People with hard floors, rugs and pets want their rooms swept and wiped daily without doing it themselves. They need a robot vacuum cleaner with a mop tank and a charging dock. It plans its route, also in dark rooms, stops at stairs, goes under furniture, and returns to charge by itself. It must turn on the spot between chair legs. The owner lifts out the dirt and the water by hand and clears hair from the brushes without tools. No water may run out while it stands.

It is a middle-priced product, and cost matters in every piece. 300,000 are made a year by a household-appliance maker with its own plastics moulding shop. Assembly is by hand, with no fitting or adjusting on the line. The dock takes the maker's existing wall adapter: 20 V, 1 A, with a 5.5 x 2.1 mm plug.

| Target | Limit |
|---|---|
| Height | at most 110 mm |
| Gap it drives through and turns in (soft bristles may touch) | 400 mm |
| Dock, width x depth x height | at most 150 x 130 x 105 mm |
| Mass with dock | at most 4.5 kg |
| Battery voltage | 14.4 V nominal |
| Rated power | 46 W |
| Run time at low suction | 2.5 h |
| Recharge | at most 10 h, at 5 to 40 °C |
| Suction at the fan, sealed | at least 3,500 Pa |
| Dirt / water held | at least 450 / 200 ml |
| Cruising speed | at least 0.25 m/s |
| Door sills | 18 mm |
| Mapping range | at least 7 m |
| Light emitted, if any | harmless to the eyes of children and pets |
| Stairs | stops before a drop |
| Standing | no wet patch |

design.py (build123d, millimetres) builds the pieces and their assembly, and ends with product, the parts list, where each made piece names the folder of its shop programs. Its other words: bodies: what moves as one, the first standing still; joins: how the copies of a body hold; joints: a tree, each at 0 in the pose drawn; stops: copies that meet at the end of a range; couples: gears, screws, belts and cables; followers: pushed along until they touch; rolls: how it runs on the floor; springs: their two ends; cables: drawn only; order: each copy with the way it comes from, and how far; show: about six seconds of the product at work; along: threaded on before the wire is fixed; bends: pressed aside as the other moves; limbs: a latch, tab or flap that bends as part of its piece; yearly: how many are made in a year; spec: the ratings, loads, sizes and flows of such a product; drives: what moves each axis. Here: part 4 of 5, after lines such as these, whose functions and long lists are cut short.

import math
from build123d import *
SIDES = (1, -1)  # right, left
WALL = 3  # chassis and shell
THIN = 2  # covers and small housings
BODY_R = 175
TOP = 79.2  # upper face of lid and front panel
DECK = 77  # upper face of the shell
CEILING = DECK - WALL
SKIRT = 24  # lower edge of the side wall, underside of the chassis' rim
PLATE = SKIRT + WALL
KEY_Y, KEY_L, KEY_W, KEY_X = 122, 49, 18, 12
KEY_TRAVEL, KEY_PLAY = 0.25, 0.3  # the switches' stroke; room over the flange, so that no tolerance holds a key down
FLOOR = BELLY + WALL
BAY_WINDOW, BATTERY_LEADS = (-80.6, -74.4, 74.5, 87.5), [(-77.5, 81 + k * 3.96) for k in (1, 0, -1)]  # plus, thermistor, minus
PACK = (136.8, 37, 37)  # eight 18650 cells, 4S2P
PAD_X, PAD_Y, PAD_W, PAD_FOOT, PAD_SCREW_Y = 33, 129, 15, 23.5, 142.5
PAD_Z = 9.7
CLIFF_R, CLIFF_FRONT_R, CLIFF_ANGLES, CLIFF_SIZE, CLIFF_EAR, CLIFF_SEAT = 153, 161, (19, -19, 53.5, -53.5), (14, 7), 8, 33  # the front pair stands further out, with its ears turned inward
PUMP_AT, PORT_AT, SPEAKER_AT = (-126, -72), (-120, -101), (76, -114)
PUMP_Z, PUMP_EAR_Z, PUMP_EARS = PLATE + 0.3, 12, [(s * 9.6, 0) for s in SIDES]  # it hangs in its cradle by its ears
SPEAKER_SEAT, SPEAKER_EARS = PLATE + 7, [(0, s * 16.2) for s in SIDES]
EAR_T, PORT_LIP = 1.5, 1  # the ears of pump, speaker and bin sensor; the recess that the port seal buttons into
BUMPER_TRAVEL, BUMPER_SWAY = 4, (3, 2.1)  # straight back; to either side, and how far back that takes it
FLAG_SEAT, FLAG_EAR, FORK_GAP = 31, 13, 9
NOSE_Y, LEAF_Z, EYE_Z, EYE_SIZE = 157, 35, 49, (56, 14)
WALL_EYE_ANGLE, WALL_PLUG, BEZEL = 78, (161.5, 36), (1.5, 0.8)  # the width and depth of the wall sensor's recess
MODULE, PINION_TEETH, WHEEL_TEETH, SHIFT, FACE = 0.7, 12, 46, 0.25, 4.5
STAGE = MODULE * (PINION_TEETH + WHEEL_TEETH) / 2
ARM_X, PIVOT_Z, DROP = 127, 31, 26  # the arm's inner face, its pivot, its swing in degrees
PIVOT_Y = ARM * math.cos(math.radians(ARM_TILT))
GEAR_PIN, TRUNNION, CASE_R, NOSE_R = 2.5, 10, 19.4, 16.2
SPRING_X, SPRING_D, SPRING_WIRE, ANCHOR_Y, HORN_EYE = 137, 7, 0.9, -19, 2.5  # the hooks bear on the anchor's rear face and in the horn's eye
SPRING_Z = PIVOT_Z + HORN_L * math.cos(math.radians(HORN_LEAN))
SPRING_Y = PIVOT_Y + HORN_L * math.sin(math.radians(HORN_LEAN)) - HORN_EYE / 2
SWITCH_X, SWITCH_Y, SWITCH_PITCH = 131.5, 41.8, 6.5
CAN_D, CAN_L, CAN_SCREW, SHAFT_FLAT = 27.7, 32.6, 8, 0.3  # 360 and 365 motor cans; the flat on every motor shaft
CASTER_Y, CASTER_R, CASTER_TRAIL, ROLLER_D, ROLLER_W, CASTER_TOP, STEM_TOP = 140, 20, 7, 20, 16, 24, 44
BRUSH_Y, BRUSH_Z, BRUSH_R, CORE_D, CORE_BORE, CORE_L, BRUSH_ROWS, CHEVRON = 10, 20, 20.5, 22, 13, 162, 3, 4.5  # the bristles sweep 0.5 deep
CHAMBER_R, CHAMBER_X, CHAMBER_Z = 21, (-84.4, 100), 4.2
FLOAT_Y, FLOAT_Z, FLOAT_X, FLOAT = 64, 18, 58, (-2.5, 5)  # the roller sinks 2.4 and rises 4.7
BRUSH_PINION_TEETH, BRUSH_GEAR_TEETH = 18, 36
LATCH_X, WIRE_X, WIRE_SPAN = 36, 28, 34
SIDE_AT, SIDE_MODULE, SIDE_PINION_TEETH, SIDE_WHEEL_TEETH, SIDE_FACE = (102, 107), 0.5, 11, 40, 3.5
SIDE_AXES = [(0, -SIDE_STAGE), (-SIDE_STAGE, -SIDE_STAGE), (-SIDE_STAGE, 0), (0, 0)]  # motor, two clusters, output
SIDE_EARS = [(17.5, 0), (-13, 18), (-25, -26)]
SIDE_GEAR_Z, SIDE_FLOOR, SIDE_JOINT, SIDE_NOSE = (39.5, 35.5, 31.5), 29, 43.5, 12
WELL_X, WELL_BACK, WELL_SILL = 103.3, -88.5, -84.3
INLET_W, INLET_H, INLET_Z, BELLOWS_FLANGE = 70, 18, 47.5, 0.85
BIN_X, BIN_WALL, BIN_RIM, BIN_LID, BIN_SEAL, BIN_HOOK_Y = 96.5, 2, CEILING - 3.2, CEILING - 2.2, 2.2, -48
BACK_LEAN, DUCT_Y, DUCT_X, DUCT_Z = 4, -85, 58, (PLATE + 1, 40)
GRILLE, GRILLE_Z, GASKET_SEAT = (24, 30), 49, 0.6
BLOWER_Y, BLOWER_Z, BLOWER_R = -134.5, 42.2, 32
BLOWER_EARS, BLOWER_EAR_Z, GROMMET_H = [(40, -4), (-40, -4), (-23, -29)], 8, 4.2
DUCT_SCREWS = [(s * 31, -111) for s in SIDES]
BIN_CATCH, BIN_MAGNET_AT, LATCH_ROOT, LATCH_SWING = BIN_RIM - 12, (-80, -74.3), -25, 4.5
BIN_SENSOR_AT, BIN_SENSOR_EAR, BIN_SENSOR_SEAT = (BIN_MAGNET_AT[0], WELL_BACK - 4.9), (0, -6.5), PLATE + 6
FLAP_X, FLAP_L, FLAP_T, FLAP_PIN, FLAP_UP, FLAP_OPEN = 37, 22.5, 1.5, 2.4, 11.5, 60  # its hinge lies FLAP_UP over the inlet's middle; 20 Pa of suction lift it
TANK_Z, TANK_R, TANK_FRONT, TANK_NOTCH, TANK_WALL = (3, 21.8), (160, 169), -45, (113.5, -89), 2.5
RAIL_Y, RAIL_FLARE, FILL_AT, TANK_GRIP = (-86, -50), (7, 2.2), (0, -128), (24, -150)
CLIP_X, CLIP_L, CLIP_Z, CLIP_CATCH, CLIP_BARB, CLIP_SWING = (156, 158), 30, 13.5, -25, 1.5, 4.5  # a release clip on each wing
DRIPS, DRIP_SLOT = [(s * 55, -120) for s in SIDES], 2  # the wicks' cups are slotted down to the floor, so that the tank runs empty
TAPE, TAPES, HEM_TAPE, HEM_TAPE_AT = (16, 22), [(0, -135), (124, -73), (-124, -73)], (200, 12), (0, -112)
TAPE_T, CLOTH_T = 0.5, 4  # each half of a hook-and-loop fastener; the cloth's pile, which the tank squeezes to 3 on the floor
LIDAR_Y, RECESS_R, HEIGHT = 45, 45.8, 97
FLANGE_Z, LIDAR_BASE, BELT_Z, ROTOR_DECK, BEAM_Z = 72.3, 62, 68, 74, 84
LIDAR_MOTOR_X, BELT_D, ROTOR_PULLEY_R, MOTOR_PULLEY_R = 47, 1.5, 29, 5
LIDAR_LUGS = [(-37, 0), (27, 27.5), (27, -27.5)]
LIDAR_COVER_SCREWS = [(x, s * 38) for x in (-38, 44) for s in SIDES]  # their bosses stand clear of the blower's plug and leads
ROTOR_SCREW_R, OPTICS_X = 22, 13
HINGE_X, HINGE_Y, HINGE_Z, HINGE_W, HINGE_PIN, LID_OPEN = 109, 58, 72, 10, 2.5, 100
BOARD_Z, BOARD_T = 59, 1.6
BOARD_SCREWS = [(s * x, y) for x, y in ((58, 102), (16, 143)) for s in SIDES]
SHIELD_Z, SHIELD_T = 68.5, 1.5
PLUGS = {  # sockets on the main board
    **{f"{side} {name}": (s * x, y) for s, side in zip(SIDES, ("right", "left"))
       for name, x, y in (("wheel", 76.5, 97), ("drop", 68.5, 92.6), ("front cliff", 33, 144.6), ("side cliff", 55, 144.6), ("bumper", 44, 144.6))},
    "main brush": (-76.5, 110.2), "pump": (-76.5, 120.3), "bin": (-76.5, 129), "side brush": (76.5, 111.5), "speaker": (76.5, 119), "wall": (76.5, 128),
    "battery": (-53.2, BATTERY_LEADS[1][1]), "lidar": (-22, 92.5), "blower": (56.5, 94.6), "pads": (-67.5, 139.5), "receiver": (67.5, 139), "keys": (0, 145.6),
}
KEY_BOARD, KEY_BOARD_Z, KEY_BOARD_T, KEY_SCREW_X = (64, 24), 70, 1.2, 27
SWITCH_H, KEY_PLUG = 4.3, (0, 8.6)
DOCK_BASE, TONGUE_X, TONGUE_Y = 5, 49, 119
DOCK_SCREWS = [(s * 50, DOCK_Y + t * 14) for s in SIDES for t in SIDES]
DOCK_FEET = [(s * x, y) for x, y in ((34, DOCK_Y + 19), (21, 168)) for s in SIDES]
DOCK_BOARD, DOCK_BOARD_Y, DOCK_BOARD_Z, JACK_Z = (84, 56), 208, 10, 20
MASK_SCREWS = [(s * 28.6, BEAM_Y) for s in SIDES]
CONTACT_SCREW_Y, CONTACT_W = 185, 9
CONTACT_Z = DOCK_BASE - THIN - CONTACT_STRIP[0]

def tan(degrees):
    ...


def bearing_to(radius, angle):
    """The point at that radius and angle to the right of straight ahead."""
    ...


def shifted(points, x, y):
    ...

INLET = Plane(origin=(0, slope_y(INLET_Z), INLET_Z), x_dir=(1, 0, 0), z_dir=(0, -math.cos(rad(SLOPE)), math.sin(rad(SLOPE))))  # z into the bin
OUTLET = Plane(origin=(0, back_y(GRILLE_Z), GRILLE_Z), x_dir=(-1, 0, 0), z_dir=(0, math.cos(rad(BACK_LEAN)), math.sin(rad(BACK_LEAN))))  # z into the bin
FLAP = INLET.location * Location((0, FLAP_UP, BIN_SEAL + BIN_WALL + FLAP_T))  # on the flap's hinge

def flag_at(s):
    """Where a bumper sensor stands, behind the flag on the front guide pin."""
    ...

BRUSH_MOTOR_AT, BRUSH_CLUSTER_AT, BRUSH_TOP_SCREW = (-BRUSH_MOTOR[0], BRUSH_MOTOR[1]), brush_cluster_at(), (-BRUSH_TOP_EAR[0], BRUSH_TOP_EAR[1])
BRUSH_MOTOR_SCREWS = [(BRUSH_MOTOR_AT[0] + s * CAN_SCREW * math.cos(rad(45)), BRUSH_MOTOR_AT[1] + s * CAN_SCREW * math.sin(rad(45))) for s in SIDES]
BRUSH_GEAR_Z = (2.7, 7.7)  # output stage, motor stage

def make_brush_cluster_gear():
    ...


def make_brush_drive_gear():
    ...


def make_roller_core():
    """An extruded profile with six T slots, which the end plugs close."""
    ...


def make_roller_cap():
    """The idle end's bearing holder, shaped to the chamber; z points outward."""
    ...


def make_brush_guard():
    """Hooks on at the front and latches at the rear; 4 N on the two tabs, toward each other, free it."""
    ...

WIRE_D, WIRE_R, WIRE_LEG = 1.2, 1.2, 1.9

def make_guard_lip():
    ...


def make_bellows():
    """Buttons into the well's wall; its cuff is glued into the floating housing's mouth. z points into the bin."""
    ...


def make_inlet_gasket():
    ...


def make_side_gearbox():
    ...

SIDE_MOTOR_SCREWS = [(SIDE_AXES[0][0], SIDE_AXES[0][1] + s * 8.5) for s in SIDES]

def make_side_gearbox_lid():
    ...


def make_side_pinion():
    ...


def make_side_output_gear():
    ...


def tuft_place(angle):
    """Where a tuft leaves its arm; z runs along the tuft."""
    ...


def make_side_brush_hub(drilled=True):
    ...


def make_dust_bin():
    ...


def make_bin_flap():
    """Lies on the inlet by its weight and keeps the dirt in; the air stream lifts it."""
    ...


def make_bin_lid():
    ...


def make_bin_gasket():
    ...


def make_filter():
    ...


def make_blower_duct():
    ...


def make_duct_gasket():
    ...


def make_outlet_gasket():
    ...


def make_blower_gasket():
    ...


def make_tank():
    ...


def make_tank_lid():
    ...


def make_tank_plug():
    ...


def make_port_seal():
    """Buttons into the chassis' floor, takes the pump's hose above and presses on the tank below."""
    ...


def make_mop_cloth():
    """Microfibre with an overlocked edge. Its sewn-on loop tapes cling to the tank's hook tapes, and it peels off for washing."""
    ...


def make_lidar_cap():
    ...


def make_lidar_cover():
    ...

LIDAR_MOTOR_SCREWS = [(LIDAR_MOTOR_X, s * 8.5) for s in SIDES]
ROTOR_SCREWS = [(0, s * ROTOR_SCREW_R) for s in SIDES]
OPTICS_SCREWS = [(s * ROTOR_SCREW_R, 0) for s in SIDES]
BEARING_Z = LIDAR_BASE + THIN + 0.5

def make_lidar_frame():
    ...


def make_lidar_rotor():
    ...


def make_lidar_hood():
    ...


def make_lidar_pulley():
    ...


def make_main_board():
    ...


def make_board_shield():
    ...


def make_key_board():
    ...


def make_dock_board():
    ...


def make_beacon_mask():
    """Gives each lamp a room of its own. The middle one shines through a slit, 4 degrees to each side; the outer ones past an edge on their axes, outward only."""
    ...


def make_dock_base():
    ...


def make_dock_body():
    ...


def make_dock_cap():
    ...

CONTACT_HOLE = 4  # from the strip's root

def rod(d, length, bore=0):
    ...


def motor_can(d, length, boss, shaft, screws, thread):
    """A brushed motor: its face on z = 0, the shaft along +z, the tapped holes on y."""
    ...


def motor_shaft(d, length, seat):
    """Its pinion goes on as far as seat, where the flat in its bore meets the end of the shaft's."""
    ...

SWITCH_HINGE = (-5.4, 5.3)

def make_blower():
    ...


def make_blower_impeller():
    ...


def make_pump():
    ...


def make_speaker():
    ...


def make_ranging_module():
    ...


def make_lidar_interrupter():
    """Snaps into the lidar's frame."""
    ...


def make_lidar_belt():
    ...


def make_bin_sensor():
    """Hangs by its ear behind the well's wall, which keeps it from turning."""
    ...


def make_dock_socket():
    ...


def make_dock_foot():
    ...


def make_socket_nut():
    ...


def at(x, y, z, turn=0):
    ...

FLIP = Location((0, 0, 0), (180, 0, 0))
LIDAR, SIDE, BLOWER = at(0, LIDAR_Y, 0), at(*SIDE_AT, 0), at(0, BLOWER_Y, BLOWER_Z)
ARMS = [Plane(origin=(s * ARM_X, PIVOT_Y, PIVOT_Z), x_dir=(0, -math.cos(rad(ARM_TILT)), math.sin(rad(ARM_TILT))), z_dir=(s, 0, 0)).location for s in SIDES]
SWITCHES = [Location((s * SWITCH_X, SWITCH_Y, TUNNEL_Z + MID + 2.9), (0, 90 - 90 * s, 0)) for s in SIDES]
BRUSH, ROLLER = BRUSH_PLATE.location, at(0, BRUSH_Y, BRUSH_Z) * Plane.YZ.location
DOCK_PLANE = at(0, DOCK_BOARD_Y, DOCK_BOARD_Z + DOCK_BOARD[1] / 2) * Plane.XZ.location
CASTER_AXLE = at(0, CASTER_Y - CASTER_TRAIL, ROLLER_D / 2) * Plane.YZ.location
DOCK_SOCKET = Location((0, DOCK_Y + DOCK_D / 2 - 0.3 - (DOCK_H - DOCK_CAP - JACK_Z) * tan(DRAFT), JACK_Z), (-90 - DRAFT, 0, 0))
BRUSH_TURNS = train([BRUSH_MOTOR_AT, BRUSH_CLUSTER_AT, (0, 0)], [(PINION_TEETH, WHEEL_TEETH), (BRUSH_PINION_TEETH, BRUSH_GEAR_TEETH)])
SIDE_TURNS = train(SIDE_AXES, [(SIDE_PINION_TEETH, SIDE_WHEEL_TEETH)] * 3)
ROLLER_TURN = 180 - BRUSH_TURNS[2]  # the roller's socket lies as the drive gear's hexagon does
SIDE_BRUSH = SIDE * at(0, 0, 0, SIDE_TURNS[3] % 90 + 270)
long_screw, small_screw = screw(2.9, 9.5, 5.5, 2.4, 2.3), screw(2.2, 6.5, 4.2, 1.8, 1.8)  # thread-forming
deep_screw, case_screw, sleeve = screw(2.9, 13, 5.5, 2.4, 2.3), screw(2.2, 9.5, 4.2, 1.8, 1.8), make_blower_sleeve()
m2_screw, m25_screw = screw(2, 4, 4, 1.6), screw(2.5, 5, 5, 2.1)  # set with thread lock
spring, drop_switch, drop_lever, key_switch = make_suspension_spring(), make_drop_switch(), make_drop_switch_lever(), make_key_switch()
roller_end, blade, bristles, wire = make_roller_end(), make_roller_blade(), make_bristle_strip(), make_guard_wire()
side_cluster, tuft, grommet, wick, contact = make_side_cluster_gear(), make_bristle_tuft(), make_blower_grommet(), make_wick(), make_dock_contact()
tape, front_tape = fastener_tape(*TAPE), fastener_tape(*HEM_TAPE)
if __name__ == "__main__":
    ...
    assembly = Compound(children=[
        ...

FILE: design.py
        BRUSH * at(*BRUSH_MOTOR_AT, 0, -45) * motor_can(CAN_D, CAN_L, 10, 2.3, CAN_SCREW, 2.5),  # Brush motor-1
        BRUSH * at(*BRUSH_MOTOR_AT, 0) * motor_shaft(2.3, 12, BRUSH_GEAR_Z[1] - 0.4),  # Brush motor shaft-1
        *[BRUSH * at(*p, 2.2) * m25_screw for p in BRUSH_MOTOR_SCREWS],  # Brush motor screw
        BRUSH * at(*BRUSH_CLUSTER_AT, BRUSH_GEAR_Z[1] + FACE, BRUSH_TURNS[1]) * FLIP * make_brush_cluster_gear(),  # Brush cluster gear-1
        BRUSH * at(*BRUSH_CLUSTER_AT, 0) * rod(GEAR_PIN, 14),  # Brush gear pin-1
        BRUSH * at(0, 0, 0, BRUSH_TURNS[2]) * make_brush_drive_gear(),  # Brush drive gear-1
        BRUSH * at(0, 0, -2.8) * rod(16, 5, 10.9),  # Brush bearing outer ring-1
        BRUSH * at(0, 0, -2.8) * rod(10.8, 5, 8),  # Brush bearing inner ring-1
        ROLLER * at(0, 0, 0, ROLLER_TURN) * make_roller_core(),  # Roller core-1
        *[ROLLER * at(0, 0, 0, ROLLER_TURN) * way * at(0, 0, CORE_L / 2) * roller_end for way in (at(0, 0, 0), FLIP)],  # Roller end
        *[ROLLER * at(0, 0, 0, ROLLER_TURN + 360 * k / BRUSH_ROWS + 90) * blade for k in range(BRUSH_ROWS)],  # Roller blade
        *[ROLLER * at(0, 0, 0, ROLLER_TURN + 360 * k / BRUSH_ROWS + 30) * bristles for k in range(BRUSH_ROWS)],  # Bristle strip

        ROLLER * at(0, 0, CORE_L / 2 - 13) * rod(3, 20),  # Roller pin-1
        ROLLER * at(0, 0, CORE_L / 2 + 1.9) * make_roller_cap(),  # Roller cap-1
        ROLLER * at(0, 0, CORE_L / 2 + 1.9) * rod(6, 4, 3.04),  # Roller bush-1
        at(0, 0, 0) * make_brush_guard(),  # Brush guard-1
        *[at(s * WIRE_X, BRUSH_Y, CHAMBER_Z - THIN - WIRE_R, 90) * wire for s in SIDES],  # Guard wire
        at(0, BRUSH_Y - CHAMBER_R, CHAMBER_Z - THIN) * make_guard_lip(),  # Guard lip-1
        INLET.location * make_bellows(),  # Bellows-1
        INLET.location * at(0, 0, BELLOWS_FLANGE) * make_inlet_gasket(),  # Inlet gasket-1
        SIDE * make_side_gearbox(),  # Side gearbox-1
        SIDE * make_side_gearbox_lid(),  # Side gearbox lid-1
        *[SIDE * at(*p, SIDE_JOINT + THIN) * deep_screw for p in SIDE_EARS],  # Side gearbox screw
        SIDE * at(*SIDE_AXES[0], SIDE_JOINT + THIN) * FLIP * motor_can(32, 19.5, 6, 2, 8.5, 2),  # Side brush motor-1
        SIDE * at(*SIDE_AXES[0], SIDE_JOINT + THIN) * FLIP * motor_shaft(2, 6.2, SIDE_JOINT + THIN - SIDE_GEAR_Z[0] - SIDE_FACE - 0.25),  # Side brush motor shaft-1
        *[SIDE * at(*p, SIDE_JOINT) * FLIP * m2_screw for p in SIDE_MOTOR_SCREWS],  # Side motor screw
        SIDE * at(*SIDE_AXES[0], SIDE_GEAR_Z[0] - 0.25) * make_side_pinion(),  # Side pinion-1
        *[SIDE * at(*SIDE_AXES[k], SIDE_GEAR_Z[k - 1] + SIDE_FACE, SIDE_TURNS[k]) * FLIP * side_cluster for k in (1, 2)],  # Side cluster gear
        *[SIDE * at(*p, SIDE_FLOOR - 0.6) * rod(1.5, 16) for p in SIDE_AXES[1:3]],  # Side gear pin
        SIDE_BRUSH * make_side_output_gear(),  # Side output gear-1
        SIDE * at(0, 0, SIDE_FLOOR + THIN - 10) * rod(10, 10, 6.01),  # Side bush-1
        SIDE_BRUSH * make_side_brush_hub(),  # Side brush hub-1
        *[SIDE_BRUSH * tuft_place(a) * tuft for a in range(0, 360, 120)],  # Bristle tuft
        at(0, 0, 0) * make_dust_bin(),  # Dust bin-1
        at(0, 0, 0) * make_bin_lid(),  # Bin lid-1
        at(0, 0, BIN_LID) * make_bin_gasket(),  # Bin gasket-1
        at(0, 0, 0) * make_filter(),  # Filter-1
        at(*BIN_MAGNET_AT, FLOOR + BIN_WALL) * rod(10, 5),  # Bin magnet-1
        FLAP * make_bin_flap(),  # Bin flap-1
        at(*BIN_SENSOR_AT, 0) * make_bin_sensor(),  # Bin sensor-1
        at(*BIN_SENSOR_AT, BIN_SENSOR_SEAT + EAR_T) * at(*BIN_SENSOR_EAR, 0) * small_screw,  # Bin sensor screw-1
        at(0, 0, 0) * make_blower_duct(),  # Blower duct-1
        *[at(*p, DUCT_Z[1]) * long_screw for p in DUCT_SCREWS],  # Duct screw
        at(0, 0, PLATE) * make_duct_gasket(),  # Duct gasket-1
        OUTLET.location * make_outlet_gasket(),  # Outlet gasket-1
        at(0, BLOWER_Y, DUCT_Z[1] - GASKET_SEAT) * make_blower_gasket(),  # Blower gasket-1
        BLOWER * make_blower(),  # Blower-1
        BLOWER * make_blower_impeller(),  # Blower impeller-1
        *[BLOWER * at(*p, BLOWER_EAR_Z - 1.5) * grommet for p in BLOWER_EARS],  # Blower grommet
        *[BLOWER * at(*p, BLOWER_EAR_Z - 1.5) * sleeve for p in BLOWER_EARS],  # Blower sleeve
        *[BLOWER * at(*p, BLOWER_EAR_Z - 1 + GROMMET_H) * deep_screw for p in BLOWER_EARS],  # Blower screw
        at(*PUMP_AT, PUMP_Z) * make_pump(),  # Pump-1
        *[at(*p, PUMP_Z + PUMP_EAR_Z + EAR_T) * small_screw for p in shifted(PUMP_EARS, *PUMP_AT)],  # Pump screw
        at(*PORT_AT, 0) * make_port_seal(),  # Port seal-1
        at(*SPEAKER_AT, SPEAKER_SEAT) * make_speaker(),  # Speaker-1
        *[at(*p, SPEAKER_SEAT + EAR_T) * small_screw for p in shifted(SPEAKER_EARS, *SPEAKER_AT)],  # Speaker screw
        at(0, 0, 0) * make_tank(),  # Tank-1
        at(0, 0, 0) * make_tank_lid(),  # Tank lid-1
        at(*FILL_AT, TANK_Z[1] - 0.4) * make_tank_plug(),  # Tank plug-1
        *[at(*p, TANK_Z[0] + TANK_WALL) * wick for p in DRIPS],  # Wick
        *[at(*p, TANK_Z[0] + TAPE_T) * tape for p in TAPES],  # Hook tape
        at(*HEM_TAPE_AT, TANK_Z[0] + TAPE_T) * front_tape,  # Front hook tape-1
        *[at(*p, TANK_Z[0]) * tape for p in TAPES],  # Loop tape
        at(*HEM_TAPE_AT, TANK_Z[0]) * front_tape,  # Front loop tape-1
        at(0, 0, 0) * make_mop_cloth(),  # Mop cloth-1
        LIDAR * make_lidar_cover(),  # Lidar cover-1
        LIDAR * make_lidar_cap(),  # Lidar cap-1
        *[LIDAR * at(*p, FLANGE_Z + THIN) * long_screw for p in LIDAR_COVER_SCREWS],  # Lidar cover screw
        LIDAR * make_lidar_frame(),  # Lidar frame-1
        *[LIDAR * at(*p, LIDAR_BASE + THIN) * long_screw for p in LIDAR_LUGS],  # Lidar screw
        LIDAR * at(LIDAR_MOTOR_X, 0, LIDAR_BASE) * motor_can(24.4, 12.3, 6, 2, 8.5, 2),  # Lidar motor-1
        LIDAR * at(LIDAR_MOTOR_X, 0, LIDAR_BASE) * motor_shaft(2, 8, BELT_Z - 2.2 - LIDAR_BASE),  # Lidar motor shaft-1
        *[LIDAR * at(*p, LIDAR_BASE + THIN) * m2_screw for p in LIDAR_MOTOR_SCREWS],  # Lidar motor screw
        LIDAR * at(LIDAR_MOTOR_X, 0, BELT_Z) * make_lidar_pulley(),  # Lidar pulley-1
        LIDAR * at(0, 0, BELT_Z) * make_lidar_belt(),  # Lidar belt-1
        LIDAR * at(0, 0, BEARING_Z) * rod(32, 7, 23.9),  # Lidar bearing outer ring-1
        LIDAR * at(0, 0, BEARING_Z) * rod(23.8, 7, 20),  # Lidar bearing inner ring-1
        LIDAR * make_lidar_rotor(),  # Lidar rotor-1
        LIDAR * make_lidar_hood(),  # Lidar hood-1
        *[LIDAR * at(*p, ROTOR_DECK - THIN) * FLIP * small_screw for p in ROTOR_SCREWS],  # Hood screw
        LIDAR * make_ranging_module(),  # Lidar ranging module-1
        *[LIDAR * at(*p, ROTOR_DECK - THIN) * FLIP * m2_screw for p in OPTICS_SCREWS],  # Ranging module screw
        LIDAR * at(0, 0, LIDAR_BASE + THIN) * rod(14, 2.5, 4),  # Power coil-1
        LIDAR * at(0, 0, ROTOR_DECK - THIN - 4) * rod(15, 4, 5),  # Pickup coil-1
        LIDAR * at(0, ROTOR_SCREW_R, LIDAR_BASE + THIN, 90) * make_lidar_interrupter(),  # Lidar encoder-1
        at(0, 0, BOARD_Z) * make_main_board(),  # Main board-1
        at(0, 0, 0) * make_board_shield(),  # Board shield-1
        *[at(*p, BOARD_Z + BOARD_T + SHIELD_T) * long_screw for p in BOARD_SCREWS],  # Board screw
        at(0, KEY_Y, KEY_BOARD_Z) * make_key_board(),  # Key board-1
        *[at(s * KEY_SCREW_X, KEY_Y, KEY_BOARD_Z + KEY_BOARD_T) * small_screw for s in SIDES],  # Key board screw
        *[at(s * KEY_X, KEY_Y, KEY_BOARD_Z + KEY_BOARD_T) * key_switch for s in SIDES],  # Key switch
        *[at(s * KEY_X, KEY_Y, KEY_BOARD_Z + KEY_BOARD_T + 2) * rod(3.5, SWITCH_H - 2) for s in SIDES],  # Key switch button
        at(0, 0, 0) * make_dock_base(),  # Dock base-1
        at(0, 0, 0) * make_dock_body(),  # Dock body-1
        at(0, 0, 0) * make_dock_cap(),  # Dock cap-1
        *[at(*p, DOCK_BASE - THIN) * FLIP * long_screw for p in DOCK_SCREWS],  # Dock screw
        *[at(s * PAD_X, CONTACT_SCREW_Y + CONTACT_HOLE, CONTACT_Z, -90) * contact for s in SIDES],  # Dock contact
        *[at(s * PAD_X, CONTACT_SCREW_Y, CONTACT_Z) * FLIP * small_screw for s in SIDES],  # Contact screw
        DOCK_PLANE * make_dock_board(),  # Dock board-1
        DOCK_PLANE * make_beacon_mask(),  # Beacon mask-1
        *[DOCK_PLANE * at(*p, 0) * FLIP * small_screw for p in MASK_SCREWS],  # Mask screw
        DOCK_SOCKET * make_dock_socket(),  # Dock socket-1
        DOCK_SOCKET * at(0, 0, -6.3) * make_socket_nut(),  # Socket nut-1
        *[at(*p, DOCK_BASE - THIN) * make_dock_foot() for p in DOCK_FEET],  # Dock foot
    ])


# ---------------------------------------------------------------- product

def copies(name, *numbers):
    return [f"{name}-{k}" for k in numbers or (1,)]


def upto(name, count):
    return copies(name, *range(1, count + 1))


def one(*names):
    return [f"{name}-1" for name in names]


def hinge_joint(name, on, point, axis, **more):
    return {"name": name, "type": "hinge", "on": on, "moves": name, "at": list(point), "axis": list(axis), **more}


def slide_joint(name, point, axis, travel, **more):
    return {"name": name, "type": "slide", "on": "chassis", "moves": name, "at": list(point), "axis": list(axis), "range": [0, travel], **more}


def mesh(follows, drive, ratio, *between):
    return {"follows": follows, "drive": drive, "ratio": -ratio, "between": list(between)}


def put(names, way=None, travel=30, **more):
    step = {"put": [names] if isinstance(names, str) else names, **more}
    return {**step, "from": list(way), "travel": travel} if way else step


def group(name, *steps):
    return {"group": name, "steps": list(steps)}


def spot(place, x=0, y=0, z=0):
    return (place * Location((x, y, z))).position


UP, DOWN, RIGHT, LEFT, AHEAD, BEHIND = (0, 0, 1), (0, 0, -1), (1, 0, 0), (-1, 0, 0), (0, 1, 0), (0, -1, 0)
WHITE, GREY, BLACK = "#f4f3ee plastic", "#8d9092 plastic", "#26272a plastic"
MADE = {  # material and finish: pieces
    ("PC-ABS", GREY): ["Chassis", "Bottom cover", "Brush housing", "Brush guard", "Tank", "Tank lid"],
    ("PC-ABS", WHITE): ["Upper shell", "Bumper", "Bumper strip", "Lid", "Front panel", "Lid hinge"],
    ("ABS", WHITE): ["Lidar cover", "Dock cap", "Side brush hub"],
    ("ABS", "#e4e3dc plastic"): ["Lidar cap", "Key insert"],
    ("ABS", GREY): ["Roller end", "Roller cap", "Roller core", "Wheel hub", "Bin lid", "Bin flap"],
    ("ABS", BLACK): ["Blower duct", "Motor cap", "Dock base", "Beacon mask"],
    ("PA6-GF30", BLACK): ["Wheel arm", "Right gear case", "Left gear case", "Brush gear cover", "Side gearbox", "Side gearbox lid"],
    ("PBT-GF30", BLACK): ["Brush gear plate", "Lidar frame", "Lidar rotor"],  # doesn't swell in the damp, and so keeps its grip on the ball bearings
    ("acetal (POM)", "white plastic"): ["Motor pinion", "Wheel cluster gear", "Wheel output gear", "Brush cluster gear", "Brush drive gear", "Side pinion", "Side cluster gear",
                                        "Side output gear", "Lidar pulley", "Caster roller"],
    ("acetal (POM)", BLACK): ["Caster cup"],
    ("PC", "#4a1210 plastic"): ["Lidar hood"],
    ("PC", "#141416 plastic"): ["Infrared window", "Dock body"],
    ("PC", "clear"): ["Dust bin"],
    ("PP", "clear"): ["Board shield"],
    ("rubber NR", "black rubber"): ["Tyre"],
    ("TPE", "#d9632a plastic"): ["Roller blade"],
    ("silicone", "grey rubber"): ["Tank plug", "Blower grommet"],
    ("rubber EPDM", "black rubber"): ["Bellows", "Guard lip", "Port seal"],
    ("foam", "black foam"): ["Bin gasket", "Inlet gasket", "Duct gasket", "Outlet gasket", "Blower gasket", "Battery pad"],
    ("felt", "white felt"): ["Wick"],
    ("fabric", "#7d9fc4 fabric"): ["Mop cloth"],
    ("cold-heading steel C10C", "zinc steel"): ["Wheel axle", "Caster stem"],
    ("spring steel", "spring steel"): ["Suspension spring"],
    ("stainless spring steel 301", "stainless steel"): ["Bumper spring"],
    ("stainless steel 304", "stainless steel"): ["Guard wire", "Hinge clamp"],
    ("mild steel S235", "zinc steel"): ["Lid keeper"],
    ("brass C260", "nickel"): ["Charging pad"],
    ("phosphor bronze", "nickel"): ["Dock contact"],
    ("FR4", "green plastic"): ["Main board", "Key board", "Dock board"],
}
STANDARD = {
    "TAPPING 2.9x9.5": ["Shell screw", "Cover screw", "Duct screw", "Lidar cover screw", "Lidar screw", "Board screw", "Dock screw"],
    "TAPPING 2.9x13": ["Brush gearbox screw", "Side gearbox screw", "Blower screw"], "TAPPING 2.2x9.5": ["Gear case screw"],
    "TAPPING 2.2x6.5": ["Hinge screw", "Bumper screw", "Nose screw", "Bumper sensor screw", "Cliff sensor screw", "Pad screw", "Case nose screw", "Hood screw",
                        "Key board screw", "Contact screw", "Trunnion screw", "Mask screw", "Pump screw", "Speaker screw", "Bin sensor screw"],
    "ISO7045 M2.5x5": ["Wheel motor screw", "Brush motor screw"],
    "ISO7045 M2x4": ["Side motor screw", "Lidar motor screw", "Ranging module screw"],
    "ISO2338 2.5x18": ["Wheel gear pin"], "ISO2338 2.5x14": ["Brush gear pin"], "ISO2338 1.5x16": ["Side gear pin"],
    "BEARING 688": ["Brush bearing outer ring", "Brush bearing inner ring"], "BEARING 6804": ["Lidar bearing outer ring", "Lidar bearing inner ring"],
    "DIN6799 4": ["Caster clip"], "MAGNET 10x5": ["Bin magnet"], "MAGNET 6x3": ["Lid magnet"], "FOOT 10x3": ["Dock foot"], "JACK 5.5x2.1": ["Dock socket"], "ISO4035 M8x1": ["Socket nut"],
}


def unit(name, material, grams, finish=BLACK, **more):
    return {"bought": name, "material": material, "grams": grams, "finish": finish, **more}


def tapped(d, pitch, points, z0, z1):
    return [{"male": False, "d": d, "pitch": pitch, "from": [x, y, z0], "to": [x, y, z1]} for x, y in points]


def motor(piece, name, grams, thread, pitch, spacing):
    holes = tapped(thread, pitch, [(0, spacing), (0, -spacing)], 0, -4)
    return {piece: unit(name, "steel", grams, "zinc steel", threads=holes), f"{piece} shaft": {"bought": name, "material": "steel", "finish": "steel"}}


DROP_SWITCH, KEY_SWITCH = "lever microswitch 12.8 x 6.5 x 5.8, 30 V 0.1 A", "SMD push switch 6 x 6, 4.3 high, 1.6 N, 12 V 50 mA"
FASTENER, FRONT_FASTENER = (f"low-profile hook-and-loop fastener {length} x {width}, self-adhesive hook and sew-on loop" for length, width in (TAPE, HEM_TAPE))
FAN = "brushless DC blower motor with impeller and constant-power driver, 14.4 V 30 W, 18000 rpm at 8 l/s, 27000 rpm and 4000 Pa sealed"
UNITS = {
    **motor("Wheel motor", "brushed DC motor 360 with Hall encoder, 12 V, 5500 rpm, stall 20 mN m 1.2 A", 74, 2.5, 0.45, CAN_SCREW),
    **motor("Brush motor", "brushed DC motor 365, 12 V, 9500 rpm, stall 38 mN m 3.2 A", 68, 2.5, 0.45, CAN_SCREW),
    **motor("Side brush motor", "brushed DC motor 500, 12 V, 8500 rpm, stall 9 mN m 0.7 A", 46, 2, 0.4, 8.5),
    **motor("Lidar motor", "brushed DC motor 300, 5 V, 3000 rpm, stall 2 mN m 0.2 A", 22, 2, 0.4, 8.5),
    "Blower": unit(FAN, "PBT-GF30", 125), "Blower impeller": unit(FAN, "PBT-GF30", 25),
    "Drop switch": unit(DROP_SWITCH, "PBT-GF30", 0.6), "Drop switch lever": unit(DROP_SWITCH, "stainless steel", 0.1, "stainless steel"),
    "Key switch": unit(KEY_SWITCH, "PA6", 0.2), "Key switch button": unit(KEY_SWITCH, "PA6", 0.05),
    "Battery": unit("lithium-ion battery pack 14.4 V 5200 mAh, 4S2P 18650, with protection board and thermistor", "lithium-ion cells", 405, "#2f62b0 plastic"),
    "Pump": unit("diaphragm air pump with motor and mounting ears, 5 V 0.5 W", "ABS", 20),
    "Speaker": unit("mylar loudspeaker 28 mm with mounting ears, 8 ohm 1 W", "steel", 6),
    "Cliff sensor": unit("infrared cliff sensor module, 3.3 V", "PC", 2.5),
    "Bumper sensor": unit("slotted optical switch module, 3.3 V", "PC", 1),
    "Wall sensor": unit("snap-in infrared wall distance sensor module, 3.3 V", "PC", 3, "#141416 plastic"),
    "Dock receiver": unit("twin infrared receiver module 38 kHz, 3.3 V", "PC", 3),
    "Bin sensor": unit("Hall switch module, 3.3 V", "PA6", 0.5),
    "Lidar ranging module": unit("laser triangulation ranging module, 785 nm class 1, 8 m, 5 V 1 W", "PC", 32, threads=tapped(2, 0.4, OPTICS_SCREWS, ROTOR_DECK, ROTOR_DECK + 4)),
    "Lidar encoder": unit("snap-in photo interrupter, 3.3 V", "PC", 0.3),
    "Power coil": unit("inductive power transmitter coil with optical data receiver, 5 V 1.5 W", "copper", 3, "copper"),
    "Pickup coil": unit("inductive power receiver coil with optical data sender, 5 V 1 W", "copper", 3, "copper"),
    "Lidar belt": unit("round belt 65 outside x 1.5, EPDM rubber 60 Shore A", "rubber", 0.5, "black rubber", flexible=True),
    "Battery connector": unit("keyed snap-in panel connector for the pack and its thermistor, 3 ways, 10 A", "PA6", 1.5, "white plastic"),
    "Blower sleeve": unit("flanged steel spacer 3.2 x 4 x 4.2, flange 8", "steel", 0.3, "zinc steel"),
    "Hinge pin": unit("light coiled spring pin 2.5 x 18, ISO 8751", "spring steel", 0.3, "steel"),
    "Caster pin": unit("pin 3 x 24, knurled at one end", "steel", 1.3, "steel"),
    "Roller pin": unit("pin 3 x 20, knurled at one end", "steel", 1.1, "steel"),
    "Wheel bush": unit("sintered bronze bush 5 x 9 x 5", "sintered bronze", 1.5, "bronze"),
    "Roller bush": unit("sintered bronze bush 3 x 6 x 4", "sintered bronze", 0.6, "bronze"),
    "Side bush": unit("sintered bronze bush 6 x 10 x 10", "sintered bronze", 3.4, "bronze"),
    "Bristle strip": unit("nylon bristle strip on a T foot, 0.15 filament", "PA6", 3),
    "Bristle tuft": unit("nylon bristle tuft, 0.3 filament", "PA6", 0.2, flexible=True),
    "Filter": unit("pleated E11 filter cartridge 118 x 56 x 14", "paper", 22, "white paper"),
    "Hook tape": unit(FASTENER, "PA6", 0.12), "Loop tape": unit(FASTENER, "nylon fabric", 0.09, "white fabric"),
    "Front hook tape": unit(FRONT_FASTENER, "PA6", 0.8), "Front loop tape": unit(FRONT_FASTENER, "nylon fabric", 0.6, "white fabric"),
}
PIECES = {name: {"folder": name.lower().replace(" ", "_"), "material": material, "finish": finish} for (material, finish), names in MADE.items() for name in names}
PIECES |= {name: {"bought": size} for size, names in STANDARD.items() for name in names} | UNITS
for springy in ("Bumper spring", "Dock contact", "Bellows"):
    PIECES[springy]["flexible"] = True

WHEEL_RATIO, SIDE_RATIO = WHEEL_TEETH / PINION_TEETH, SIDE_WHEEL_TEETH / SIDE_PINION_TEETH  # of one stage
BODIES, JOINS, JOINTS, STOPS, COUPLES, FOLLOWERS, LIMBS, SPRINGS, DRIVES, MODULES = {"chassis": ["Chassis-1"]}, [], [], [], [], [], [], [], [], []
for n, (s, side, place) in enumerate(zip(SIDES, ("right", "left"), ARMS), 1):
    own = lambda *names: [f"{name}-{n}" for name in names]
    pair = lambda name: copies(name, 2 * n - 1, 2 * n)
    case, case_screws = f"{side.title()} gear case-1", pair("Gear case screw") + own("Case nose screw")
    first, second = pair("Wheel cluster gear")
    outward, inward = (s, 0, 0), (-s, 0, 0)
    BODIES |= {f"{side} arm": [case, *own("Wheel arm", "Wheel motor", "Motor cap"), *case_screws, *pair("Wheel motor screw"), *pair("Wheel gear pin"), *pair("Wheel bush")],
               f"{side} motor": own("Wheel motor shaft", "Motor pinion"), f"{side} first gear": [first], f"{side} second gear": [second],
               f"{side} wheel": own("Wheel output gear", "Wheel axle", "Wheel hub", "Tyre"), f"{side} switch lever": own("Drop switch lever")}
    JOINS += [[copy, *own("Wheel arm"), "press"] for copy in pair("Wheel bush")]
    JOINS += [[*own(a, b), "press"] for a, b in (("Motor cap", "Wheel motor"), ("Motor pinion", "Wheel motor shaft"), ("Wheel output gear", "Wheel axle"), ("Wheel hub", "Wheel axle"),
                                               ("Tyre", "Wheel hub"))]
    JOINS += [[*own("Lid hinge"), "Lid-1", "weld"], [*own("Key switch"), "Key board-1", "solder"], [*own("Guard wire"), "Brush guard-1", "glue"],
              [*own("Roller end"), "Roller core-1", "glue"], [*own("Wick"), "Tank-1", "press"]]
    JOINTS += [hinge_joint(f"{side} arm", "chassis", spot(place), RIGHT, range=[0, DROP], lifted=True)]
    JOINTS += [hinge_joint(f"{side} {shaft}", f"{side} arm", spot(place, k * STAGE), RIGHT) for k, shaft in enumerate(("motor", "first gear", "second gear", "wheel"))]
    JOINTS += [hinge_joint(f"{side} switch lever", "chassis", spot(SWITCHES[n - 1], *SWITCH_HINGE), (0, 0, -s), range=[0, 10.5])]
    STOPS += [{"joint": f"{side} arm", "at": angle, "between": [case, "Chassis-1"]} for angle in (0, DROP)]
    COUPLES += [mesh(f"{side} second gear", f"{side} wheel", WHEEL_RATIO, second, *own("Wheel output gear")), mesh(f"{side} first gear", f"{side} second gear", WHEEL_RATIO, first, second),
                mesh(f"{side} motor", f"{side} first gear", WHEEL_RATIO, *own("Motor pinion"), first)]
    FOLLOWERS += [{"joint": f"{side} switch lever", "between": [*own("Drop switch lever"), case], "toward": -1}]
    LIMBS += [{"name": f"{side} tank clip", "of": "Tank-1", "at": [s * sum(CLIP_X) / 2, TANK_FRONT + 0.5, TANK_Z[1]], "axis": [0, 0, s], "range": [0, CLIP_SWING],
               "box": [[s * CLIP_X[1] - 4, TANK_FRONT + 0.5, CLIP_Z - 1], [s * CLIP_X[1] + 4, TANK_FRONT + CLIP_L + 1, TANK_Z[1] + 1]]}]
    SPRINGS += [{"copy": f"Suspension spring-{n}", "from": ["chassis", [s * SPRING_X, ANCHOR_Y, SPRING_Z]], "to": [f"{side} arm", [s * SPRING_X, SPRING_Y, SPRING_Z]]}]
    DRIVES += [{"joint": f"{side} wheel", "by": own("Wheel motor", "Wheel motor shaft"), "rated": 0.2, "peak": 0.7, "speed": 480}]
    MODULES += [group(f"{side} wheel", put(own("Wheel hub")), put(own("Tyre"), inward), put(own("Wheel axle"), inward, 45)),
                group(f"{side} drive", put(own("Wheel arm")), put(pair("Wheel bush")[0], inward), put(pair("Wheel bush")[1:] + pair("Wheel gear pin"), outward),
                      put(own("Wheel motor", "Wheel motor shaft"), inward, 45), put(pair("Wheel motor screw"), outward), put(own("Motor pinion"), outward),
                      put(first, outward), put(second, outward), put(f"@{side} wheel", inward, 45), put(own("Wheel output gear"), outward),
                      put(case, outward), put(case_screws[:2], inward), put(case_screws[2], outward), put(own("Motor cap"), inward))]

HOOK_TAPES, LOOP_TAPES = [*upto("Hook tape", 3), "Front hook tape-1"], [*upto("Loop tape", 3), "Front loop tape-1"]
BODIES |= {
    "lid": ["Lid-1", "Lid keeper-1", *upto("Lid hinge", 2)],
    "keys": ["Key insert-1", *upto("Key switch button", 2)],
    "bumper": [*one("Bumper", "Bumper strip", "Infrared window", "Wall sensor"), *upto("Bumper screw", 6)],
    "caster": one("Caster cup", "Caster stem", "Caster clip", "Caster pin"), "caster roller": one("Caster roller"),
    "brush housing": [*one("Brush housing", "Brush gear plate", "Brush gear cover", "Brush motor", "Brush gear pin", "Brush bearing outer ring", "Roller cap", "Roller bush", "Brush guard", "Guard lip"),
                      *upto("Brush gearbox screw", 3), *upto("Brush motor screw", 2), *upto("Guard wire", 2)],
    "brush motor": ["Brush motor shaft-1", "Motor pinion-3"], "brush gear": one("Brush cluster gear"),
    "main brush": [*one("Brush drive gear", "Brush bearing inner ring", "Roller core", "Roller pin"), *upto("Roller end", 2), *upto("Roller blade", BRUSH_ROWS), *upto("Bristle strip", BRUSH_ROWS)],
    "side motor": one("Side brush motor shaft", "Side pinion"), "side first gear": ["Side cluster gear-1"], "side second gear": ["Side cluster gear-2"],
    "side brush": [*one("Side output gear", "Side brush hub"), *upto("Bristle tuft", 3)],
    "bin": one("Dust bin", "Bin lid", "Bin gasket", "Filter", "Bin magnet"), "bin flap": one("Bin flap"), "blower": one("Blower impeller"),
    "tank": [*one("Tank", "Tank lid", "Tank plug", "Mop cloth"), *upto("Wick", 2), *HOOK_TAPES, *LOOP_TAPES],
    "lidar": [*one("Lidar rotor", "Lidar hood", "Lidar ranging module", "Lidar bearing inner ring", "Pickup coil"), *upto("Hood screw", 2), *upto("Ranging module screw", 2)],
    "lidar motor": one("Lidar motor shaft", "Lidar pulley"),
    "dock": [*one("Dock base", "Dock body", "Dock cap", "Dock board", "Beacon mask", "Dock socket", "Socket nut"), *upto("Dock screw", 4), *upto("Mask screw", 2),
             *upto("Dock contact", 2), *upto("Contact screw", 2), *upto("Dock foot", 4)],
}
for how, pairs in {
    "press": [("Caster stem", "Caster cup"), ("Caster pin", "Caster cup"), ("Brush drive gear", "Brush bearing inner ring"), ("Brush bearing outer ring", "Brush gear plate"),
              ("Lidar bearing outer ring", "Lidar frame"), ("Lidar rotor", "Lidar bearing inner ring"), ("Roller bush", "Roller cap"), ("Side pinion", "Side brush motor shaft"),
              ("Side bush", "Side gearbox"), ("Tank plug", "Tank lid"), ("Lidar pulley", "Lidar motor shaft")],
    "glue": [("Infrared window", "Bumper"), ("Battery pad", "Chassis"), ("Guard lip", "Brush guard"), ("Bin gasket", "Bin lid"), ("Duct gasket", "Chassis"),  # by their adhesive backing
             ("Outlet gasket", "Blower duct"), ("Blower gasket", "Blower duct"), ("Inlet gasket", "Bellows"), ("Lid keeper", "Lid"),
             ("Bin magnet", "Dust bin"), ("Lid magnet", "Upper shell"), ("Power coil", "Lidar frame"), ("Pickup coil", "Lidar rotor")],  # with epoxy
    "snap": [("Front panel", "Upper shell"), ("Caster clip", "Caster stem"), ("Brush guard", "Brush housing"), ("Bin lid", "Dust bin"), ("Bin flap", "Dust bin"), ("Bellows", "Chassis"),
             ("Wall sensor", "Bumper"), ("Lidar encoder", "Lidar frame"), ("Battery connector", "Chassis"), ("Port seal", "Chassis"),
             ("Side brush hub", "Side output gear")],
    "weld": [("Tank lid", "Tank"), ("Lidar cap", "Lidar cover"), ("Dock cap", "Dock body")],  # ultrasonic, as are the lid's hinges
}.items():
    JOINS += [[*one(a, b), how] for a, b in pairs]
JOINS += [["Motor pinion-3", "Brush motor shaft-1", "press"], ["Roller pin-1", "Roller end-1", "press"]]
for name, count, base, how in (("Bristle tuft", 3, "Side brush hub", "glue"), ("Blower grommet", 3, "Blower", "snap"), ("Dock foot", 4, "Dock base", "glue")):
    JOINS += [[copy, f"{base}-1", how] for copy in upto(name, count)]
JOINS += [[copy, "Tank-1", "glue"] for copy in HOOK_TAPES] + [[copy, "Mop cloth-1", "sew"] for copy in LOOP_TAPES]

JOINTS += [
    hinge_joint("lid", "chassis", (0, HINGE_Y, HINGE_Z), LEFT, range=[0, LID_OPEN], holds_by=one("Hinge pin", "Lid hinge")),
    slide_joint("keys", (0, KEY_Y, TOP), DOWN, KEY_TRAVEL, range=[-KEY_PLAY, KEY_TRAVEL]),  # the insert lies on both buttons and rocks to press one
    slide_joint("bumper", (0, BODY_R, SKIRT), BEHIND, BUMPER_TRAVEL),  # it also floats 3 to each side along its fan-shaped guides
    slide_joint("bin", (0, BIN_HOOK_Y, BIN_LID), UP, 70, comes_out=True, after={"lid": LID_OPEN, "bin latch": LATCH_SWING}, holds_by="hand"),
    slide_joint("tank", (0, FILL_AT[1], TANK_Z[1]), BEHIND, 135, comes_out=True, after={"right tank clip": CLIP_SWING, "left tank clip": CLIP_SWING}),
    hinge_joint("bin flap", "bin", spot(FLAP), LEFT, range=[0, FLAP_OPEN], holds_by="load"),  # the air stream lifts it, and its weight shuts it
    slide_joint("dock", (0, PAD_Y, PAD_Z), AHEAD, 400, loose=True),  # the dock stands on the floor, and the robot drives away from it
    hinge_joint("caster", "chassis", (0, CASTER_Y, CASTER_TOP), UP), hinge_joint("caster roller", "caster", spot(CASTER_AXLE), RIGHT),
    hinge_joint("brush housing", "chassis", (0, FLOAT_Y, FLOAT_Z), LEFT, range=list(FLOAT), holds_by="load", lifted=True),  # the floor carries it, on the guard's skids
    *[hinge_joint(name, "brush housing", spot(BRUSH, *p), RIGHT) for name, p in (("brush motor", BRUSH_MOTOR_AT), ("brush gear", BRUSH_CLUSTER_AT), ("main brush", (0, 0)))],
    *[hinge_joint(f"side {name}", "chassis", spot(SIDE, *p, SIDE_FLOOR), UP) for name, p in zip(("motor", "first gear", "second gear", "brush"), SIDE_AXES)],
    hinge_joint("blower", "chassis", spot(BLOWER), UP),
    hinge_joint("lidar", "chassis", spot(LIDAR, z=BELT_Z), UP), hinge_joint("lidar motor", "chassis", spot(LIDAR, LIDAR_MOTOR_X, 0, BELT_Z), UP),
]
STOPS += [{"joint": joint, "at": value, "between": one(a, b)} for joint, value, a, b in (
    ("lid", 0, "Lid", "Upper shell"), ("lid", LID_OPEN, "Lid hinge", "Hinge clamp"), ("keys", -KEY_PLAY, "Key insert", "Front panel"), ("keys", KEY_TRAVEL, "Key switch button", "Key switch"),
    ("bumper", 0, "Bumper strip", "Chassis"), ("bumper", BUMPER_TRAVEL, "Bumper strip", "Chassis"), ("bin", 0, "Dust bin", "Chassis"), ("tank", 0, "Tank lid", "Chassis"),
    ("bin flap", 0, "Bin flap", "Dust bin"), ("brush housing", FLOAT[0], "Brush housing", "Bottom cover"), ("brush housing", FLOAT[1], "Brush housing", "Chassis"))]
COUPLES += [
    mesh("brush gear", "main brush", BRUSH_GEAR_TEETH / BRUSH_PINION_TEETH, *one("Brush cluster gear", "Brush drive gear")),
    mesh("brush motor", "brush gear", WHEEL_RATIO, "Motor pinion-3", "Brush cluster gear-1"),
    mesh("side second gear", "side brush", SIDE_RATIO, "Side cluster gear-2", "Side output gear-1"),
    mesh("side first gear", "side second gear", SIDE_RATIO, *upto("Side cluster gear", 2)),
    mesh("side motor", "side first gear", SIDE_RATIO, *one("Side pinion", "Side cluster gear")),
    {"follows": "lidar motor", "drive": "lidar", "between": one("Lidar pulley", "Lidar rotor"), "belt": "Lidar belt-1"},
]
LIMBS += [{"name": "bin latch", "of": "Upper shell-1", "box": [[LATCH_ROOT, WELL_BACK - 5, CEILING - 0.5], [9, WELL_BACK + 4, DECK + 0.5]],
           "at": [LATCH_ROOT, WELL_BACK - 1.8, DECK - WALL / 2], "axis": list(DOWN), "range": [0, LATCH_SWING]}]
DRIVES += [
    {"joint": "main brush", "by": one("Brush motor", "Brush motor shaft"), "rated": 0.05, "peak": 0.22, "speed": 6000},
    {"joint": "side brush", "by": one("Side brush motor", "Side brush motor shaft"), "rated": 0.05, "peak": 0.28, "speed": 900},
    {"joint": "blower", "by": one("Blower", "Blower impeller"), "rated": 0.011, "peak": 0.02, "speed": 108000},
    {"joint": "lidar", "by": one("Lidar motor", "Lidar motor shaft"), "rated": 0.003, "peak": 0.01, "speed": 1800},
]

ORDER = [
    put("Chassis-1"),
    put([*upto("Cliff sensor", 4), *upto("Bumper sensor", 2), *upto("Charging pad", 2), *upto("Drop switch", 2), *upto("Drop switch lever", 2), *one("Speaker", "Pump", "Bin sensor", "Duct gasket", "Battery connector")], UP, 60),
    put([*upto("Cliff sensor screw", 4), *upto("Bumper sensor screw", 2), *upto("Pad screw", 2), *upto("Pump screw", 2), *upto("Speaker screw", 2), *one("Bin sensor screw", "Port seal")], UP, 60),
    put(one("Bumper spring", "Dock receiver"), AHEAD), put(upto("Nose screw", 2), AHEAD),
    group("caster", put("Caster cup-1"), put("Caster stem-1", DOWN, 45), put("Caster roller-1", DOWN), put("Caster pin-1", RIGHT, 35)),
    put("@caster", DOWN, 50), put("Caster clip-1", LEFT, 12),
    *MODULES, put(["@right drive"], DOWN, 75), put(["@left drive"], DOWN, 75), put(upto("Suspension spring", 2), UP),
    group("brush unit", put("Brush gear plate-1"), put(one("Brush bearing outer ring", "Brush bearing inner ring", "Brush gear pin"), LEFT), put(one("Brush motor", "Brush motor shaft"), RIGHT),
          put(upto("Brush motor screw", 2), LEFT), put("Motor pinion-3", LEFT), put("Brush drive gear-1", LEFT), put("Brush cluster gear-1", LEFT), put("Brush gear cover-1", LEFT),
          put("Brush housing-1", RIGHT, 60), put(upto("Brush gearbox screw", 3), LEFT)),
    put("@brush unit", DOWN, 75), put("Bellows-1", INLET.z_dir, 20), put("Inlet gasket-1", INLET.z_dir, 20),
    group("side drive", put("Side gearbox lid-1"), put(one("Side brush motor", "Side brush motor shaft"), UP), put(upto("Side motor screw", 2), DOWN), put("Side pinion-1", DOWN)),

    put("Side gearbox-1", UP, 60), put(["Side bush-1", *upto("Side gear pin", 2)], UP, 50), put("Side output gear-1", UP, 60), put("Side cluster gear-2", UP), put("Side cluster gear-1", UP),
    put("@side drive", UP), put(upto("Side gearbox screw", 3), UP),
    group("duct", put("Blower duct-1"), put("Outlet gasket-1", AHEAD), put("Blower gasket-1", UP, 40)), put("@duct", UP, 55), put(upto("Duct screw", 2), UP, 45),
    group("blower", put(one("Blower", "Blower impeller")), put(upto("Blower grommet", 3), UP), put(upto("Blower sleeve", 3), UP)), put("@blower", UP, 40), put(upto("Blower screw", 3), UP, 35),
    put("Main board-1", UP), put("Board shield-1", UP), put(upto("Board screw", 4), UP),
    group("key board", put("Key board-1"), put(upto("Key switch", 2) + upto("Key switch button", 2), UP)), put("@key board", UP), put(upto("Key board screw", 2), UP),
    put("Upper shell-1", UP, 60), put(upto("Shell screw", 8), DOWN, 55), put("Lid magnet-1", UP),
    group("lidar head", put("Lidar rotor-1"), put("Pickup coil-1", DOWN), put("Lidar ranging module-1", UP), put(upto("Ranging module screw", 2), DOWN), put("Lidar hood-1", UP), put(upto("Hood screw", 2), DOWN)),
    group("lidar", put("Lidar frame-1"), put(one("Lidar motor", "Lidar motor shaft"), DOWN), put([*upto("Lidar motor screw", 2), *one("Power coil", "Lidar encoder")], UP),
          put(one("Lidar pulley", "Lidar bearing outer ring", "Lidar bearing inner ring"), UP), put("@lidar head", UP), put("Lidar belt-1", in_place="wound")),  # it goes on over the hood, and runs stretched by 7%
    put("@lidar", UP, 45), put(upto("Lidar screw", 3), UP, 45),
    group("turret", put("Lidar cover-1"), put("Lidar cap-1", UP)), put("@turret", UP), put(upto("Lidar cover screw", 4), UP),
    group("bumper", put("Bumper-1"), put("Infrared window-1", BEHIND), put("Wall sensor-1", RIGHT)), put("@bumper", path=[[0, 0, 4], [0, 200, 0]]), put("Bumper strip-1", DOWN), put(upto("Bumper screw", 6), DOWN),
    put("Battery pad-1", DOWN, 45), put("Battery-1", DOWN, 45), put("Bottom cover-1", DOWN), put(upto("Cover screw", 6) + upto("Trunnion screw", 2), DOWN),
    group("bin lid", put("Bin lid-1"), put("Bin gasket-1", DOWN)),
    group("bin", put("Dust bin-1"), put(one("Bin magnet", "Filter", "Bin flap"), UP, 60), put("@bin lid", UP)), put("@bin", UP, 70),
    group("lid", put("Lid-1"), put(["Lid keeper-1", *upto("Lid hinge", 2)], DOWN), put("Hinge pin-1", RIGHT), put("Hinge pin-2", LEFT)), put("@lid", UP),
    put([*upto("Hinge clamp", 2), "Key insert-1"], UP), put(upto("Hinge screw", 4), UP), put("Front panel-1", UP),
    group("roller", put("Roller core-1"), put("Roller end-1", RIGHT), put(upto("Roller blade", BRUSH_ROWS) + upto("Bristle strip", BRUSH_ROWS), LEFT, CORE_L + 5), put("Roller end-2", LEFT), put("Roller pin-1", RIGHT),
          put("Roller bush-1", RIGHT), put("Roller cap-1", RIGHT)),
    put("@roller", path=[[7, 0, 0], [0, 0, -45]]),
    group("guard", put("Brush guard-1"), put([*upto("Guard wire", 2), "Guard lip-1"], DOWN)), put("@guard", DOWN),
    group("side brush", put("Side brush hub-1"), *[put(f"Bristle tuft-{k + 1}", Plane(SIDE_BRUSH * tuft_place(120 * k)).z_dir, 10) for k in range(3)]),
    put("@side brush", DOWN),
    group("mop", put("Mop cloth-1"), put(LOOP_TAPES + HOOK_TAPES, UP)),
    group("tank", put("Tank-1"), put(upto("Wick", 2), UP), put("Tank lid-1", UP), put("Tank plug-1", UP), put("@mop", DOWN)), put("@tank", BEHIND, 140),
    group("beacon", put("Dock board-1"), put("Beacon mask-1", BEHIND), put(upto("Mask screw", 2), AHEAD)),
    group("dock", put("Dock body-1"), put("Dock socket-1", AHEAD), put("Socket nut-1", BEHIND, 14), put("@beacon", UP, 85), put("Dock cap-1", UP), put("Dock base-1", DOWN),
          put(upto("Dock screw", 4) + upto("Dock contact", 2) + upto("Dock foot", 4), DOWN), put(upto("Contact screw", 2), DOWN)),
    put("@dock", AHEAD, 70),
]


def cable(d, colour, *corners, start="chassis", end="chassis"):
    """A lead along the corners, with bends of a good three diameters' radius. Its last straight belongs to the body at its end."""
    points = [Vector(corner) for corner in corners]
    ways = [(b - a).normalized() for a, b in zip(points, points[1:])]
    stations = [(points[0], ways[0])]
    for corner, before, after in zip(points[1:], ways, ways[1:]):
        reach = 3.2 * d * tan(before.get_angle(after) / 2)
        stations += [(corner - before * reach, before), (corner + after * reach, after)]
    stations.append((points[-1], ways[-1]))
    bodies = [start] * (len(stations) - 2) + [end] * 2
    return {"d": d, "finish": f"{colour} plastic", "through": [[body, *([round(v, 2) for v in vector] for vector in station)] for body, station in zip(bodies, stations)]}


def leads(d, *corners, tails=((), ()), **bodies):
    """A red and a black lead side by side along the corners, each going on by its own tail."""
    return [cable(d, colour, *(Vector(corner) + Vector(s, s, 0) * d / 2 for corner in corners), *tail, **bodies) for s, colour, tail in zip(SIDES, ("red", "black"), tails)]


def plug(name, dx, dy, top=72.4, foot=64):
    """Up out of a socket on the main board, and away from it."""
    x, y = PLUGS[name]
    return (x, y, foot), (x, y, top), (x + dx, y + dy, top)


def flank(s, z):
    """Rearward over a wheel's gear tunnel, outside its spring."""
    return (s * 131, 87, z), (s * 144.5, 68, z), (s * 144.5, -32, z)


# Rails: the pack gives 14.4 V (5.2 Ah; 10 A plug and fuse) to the motor rail, which the controller and the mapping module can each cut (13 A switch);
#   a step-down converter gives 5 V 2 A from the pack or the dock, and a regulator 3.3 V 0.8 A. The power key or the dock starts it, the controller keeps it on; off, the pack gives under 0.1 mA.
# The dock gives 20 V 1 A through the pads to a BQ24650, which charges by itself (0.8 A, 16.76 V, precharge, 0 to 45 C by the pack's thermistor on the white lead);
# Wheel motors: DRV8870 bridges, 1.2 A, with their Hall encoders on the wheel plugs. Drop switches: a plug each.
# Main brush (3.2 A on doubled pins) and side brush (0.7 A): low-side MOSFETs on the motor rail, each with a shunt that shows a jam. Pump and lidar motor: MOSFETs on 5 V.
# Blower: motor rail, 2.1 A on doubled pins, PWM and speed lines to its own driver, by which the controller holds it to 25 W. Lidar coil and index: switched 5 V and 3.3 V on the lidar plug.
# The lidar's head has no lead to the body: its power crosses between the two coils, and its data by light.
# Cliff, wall, bumper, bin and beacon sensors and the keys: 3.3 V inputs of the controller, each on its own plug. Speaker: PAM8302.
# Plugs with unlike pins differ in series or in their number of ways, so that no lead fits a socket that would harm it.
LIDAR_LEAD = [*plug("lidar", 0, -9, 71), (PLUGS["lidar"][0], 80, 60.5), (-12, 72, 60.5)]
KEY_CORES = [(2.5 - k, colour) for k, colour in enumerate(("red", "white", "white", "white", "white", "black"))]  # JST SH, pin for pin: 3.3 V, key feed, power key, home key, lamp, ground
CABLES = [
    *[cable(d, colour, (PLUGS["battery"][0] - 3, y, 65), (x, y, 65), (x, y, 20), (x, 96, 20), (x, 96, 32), (-PACK[0] / 2, 96, 32)) for (x, y), d, colour in zip(BATTERY_LEADS, (1.6, 1, 1.6), ("red", "white", "black"))],
    *leads(1.4, *plug("main brush", -14, 0), (-90, 86, 56), (-88, 64, 57), tails=[[(-52.6, 52, z), (-52.6, y, z)] for y, z in ((32.5, 61.5), (19.5, 48.5))], end="brush housing"),
    *leads(1.2, *plug("side brush", 0, 0)[:2], tails=[[(x, PLUGS["side brush"][1] + s * 0.6, 72.4), (SIDE_AT[0] + s * 10.7, 96, SIDE_JOINT + 23.5)] for s, x in zip(SIDES, (104, 91.3))]),
    cable(2.4, "black", (PLUGS["blower"][0], 90, 63.2), (PLUGS["blower"][0], 81.5, 63.2), (80, 73, 63.2), (120, 73, 63.2), *flank(1, 60), (112, -104, 67.5), (40, -126, 67.5), (17, -130, 68)),
    *leads(1.1, *plug("speaker", 20, 0, 70.4), (108, 112, 69.5), *flank(1, 63), (112, -108, 67.5), (89, -114, 67.5), (89, -114, SPEAKER_SEAT + EAR_T)),
    *leads(1.1, *plug("pump", -18, 0, 70.4), (-105, 112, 60), *flank(-1, 60), (PUMP_AT[0], PUMP_AT[1] + 24, 58), (PUMP_AT[0], PUMP_AT[1] + 24, PUMP_Z + 17.6)),
    cable(1.2, "white", *plug("bin", -12, 0, 69.5), (-106, 114, 63), *flank(-1, 63), (-112, -96, 67.5), (BIN_SENSOR_AT[0] + 4, -96, 67.5), (BIN_SENSOR_AT[0] + 4, BIN_SENSOR_AT[1] - 0.5, BIN_SENSOR_SEAT + EAR_T)),
    cable(1.4, "white", *plug("wall", 14, 0, 69.5), (128, 96, 66), (147, 66, 66), (153, 30, 66), (WALL_PLUG[0], 24, 64), (*WALL_PLUG, 62), (*WALL_PLUG, EYE_Z + 1), end="bumper"),
    cable(1.4, "white", *plug("receiver", 6, 8, 69), (73.5, 147, 52), (30, 152, 50), (15, 152, 50), (15, NOSE_Y, 50)),
    *[cable(0.8, colour, (x, 148, 62.1), (x, 153.5, 62.1), (x, 153.5, 72.7), (x, KEY_Y + KEY_PLUG[1] + 2, 72.7)) for x, colour in KEY_CORES],
    *leads(1, *LIDAR_LEAD, (-8, 61, 60.5), (10, 56, 60.5), (30, LIDAR_Y, 60.5), (30, LIDAR_Y, 42.5), tails=[[(LIDAR_MOTOR_X + s * 8, LIDAR_Y, z) for z in (42.5, 48)] for s in SIDES]),
    cable(1.2, "white", *LIDAR_LEAD, (6, LIDAR_Y + 26, 60.2), (6, LIDAR_Y + 26, 66.4), (1.5, LIDAR_Y + ROTOR_SCREW_R + 2.4, 66.4)),
    *leads(0.8, *LIDAR_LEAD, (-8, 61, 60.5), (0, 54, 60.5), (0, LIDAR_Y, 60.5), (0, LIDAR_Y, 65)),
    cable(0.8, "white", *LIDAR_LEAD, (-9.2, 60.4, 60.5), (-1.2, 53.4, 60.5), (-1.2, LIDAR_Y + 0.4, 60.5), (-1.2, LIDAR_Y + 0.4, 65)),  # the data, from the coil's optical receiver
    *leads(0.8, (0, LIDAR_Y, ROTOR_DECK - 4), (0, LIDAR_Y, ROTOR_DECK), start="lidar", end="lidar"),
    cable(3, "clear", (PUMP_AT[0], PUMP_AT[1] - 14, PUMP_Z + 14), (PORT_AT[0] - 1, PORT_AT[1] + 3, PUMP_Z + 14), (*PORT_AT, PLATE + 6)),  # air hose from the pump to the tank's port
    *leads(1.2, (0, 219, JACK_Z), (0, 214, JACK_Z), (-20, 214, 8.4), (-20, DOCK_BOARD_Y - 4, 8.4), (-20, DOCK_BOARD_Y - 4, 14), start="dock", end="dock"),
]
for s, side, colour in zip(SIDES, ("right", "left"), ("red", "black")):
    CABLES += [
        cable(2.4, "black", *plug(f"{side} wheel", -s * 3.5, -PLUGS[f"{side} wheel"][1] + PIVOT_Y), (s * 73, PIVOT_Y, PIVOT_Z), (s * 88.4, PIVOT_Y, PIVOT_Z), end=f"{side} arm"),
        *[cable(1, core, (x - t, y, 64), (x - t, y, 72 + 0.6 * t), (s * (84 + t), 84 + t, 72 + 0.6 * t), (s * (86 + t), 68 + t, 59), (s * (118 + t), 68 + t, 59),
                (s * (118 + t), 30 + t, 62), (s * terminal, 30 + t, 62), (s * terminal, SWITCH_Y - 4.5, 59.7))
          for x, y in [PLUGS[f"{side} drop"]] for t, core, terminal in ((1, "white", SWITCH_X - 5.08), (-1, "black", SWITCH_X))],
        cable(1.3, "white", *plug(f"{side} front cliff", 0, 9, 69), (s * 33, 153.6, 54), (*bearing_to(CLIFF_FRONT_R, s * CLIFF_ANGLES[0]), 44), (*bearing_to(CLIFF_FRONT_R, s * CLIFF_ANGLES[0]), CLIFF_SEAT + 1.5)),
        cable(1.3, "white", *plug(f"{side} side cliff", 0, 9, 69), (s * 55, 153.6, 56), (s * 95, 128, 54), (s * 124, 103, 52), (*bearing_to(CLIFF_R, s * CLIFF_ANGLES[2]), 46),
              (*bearing_to(CLIFF_R, s * CLIFF_ANGLES[2]), CLIFF_SEAT + 1.5)),
        cable(1.2, "white", *plug(f"{side} bumper", 0, 9, 69), (s * 44, 153.6, 54), (flag_at(s)[0], flag_at(s)[1] - 2, 46), (flag_at(s)[0], flag_at(s)[1] - 2, FLAG_SEAT + 3.75)),
        cable(1.4, colour, *plug("pads", -6, 8, 70.2), (-73.5, 147.5, 48), (-52, 134, 48), (s * (PAD_X - 5), 134, 48), (s * (PAD_X - 5), PAD_SCREW_Y - 3, 36), (s * (PAD_X - 5), PAD_SCREW_Y - 3, PAD_FOOT + 0.5)),
        cable(1.2, colour, (20 + s, DOCK_BOARD_Y - 4, 14), (20 + s, DOCK_BOARD_Y - 4, 8.4), (s * PAD_X, CONTACT_SCREW_Y + 6.5, 8.4), (s * PAD_X, CONTACT_SCREW_Y + 5.6, CONTACT_Z), start="dock", end="dock"),
    ]
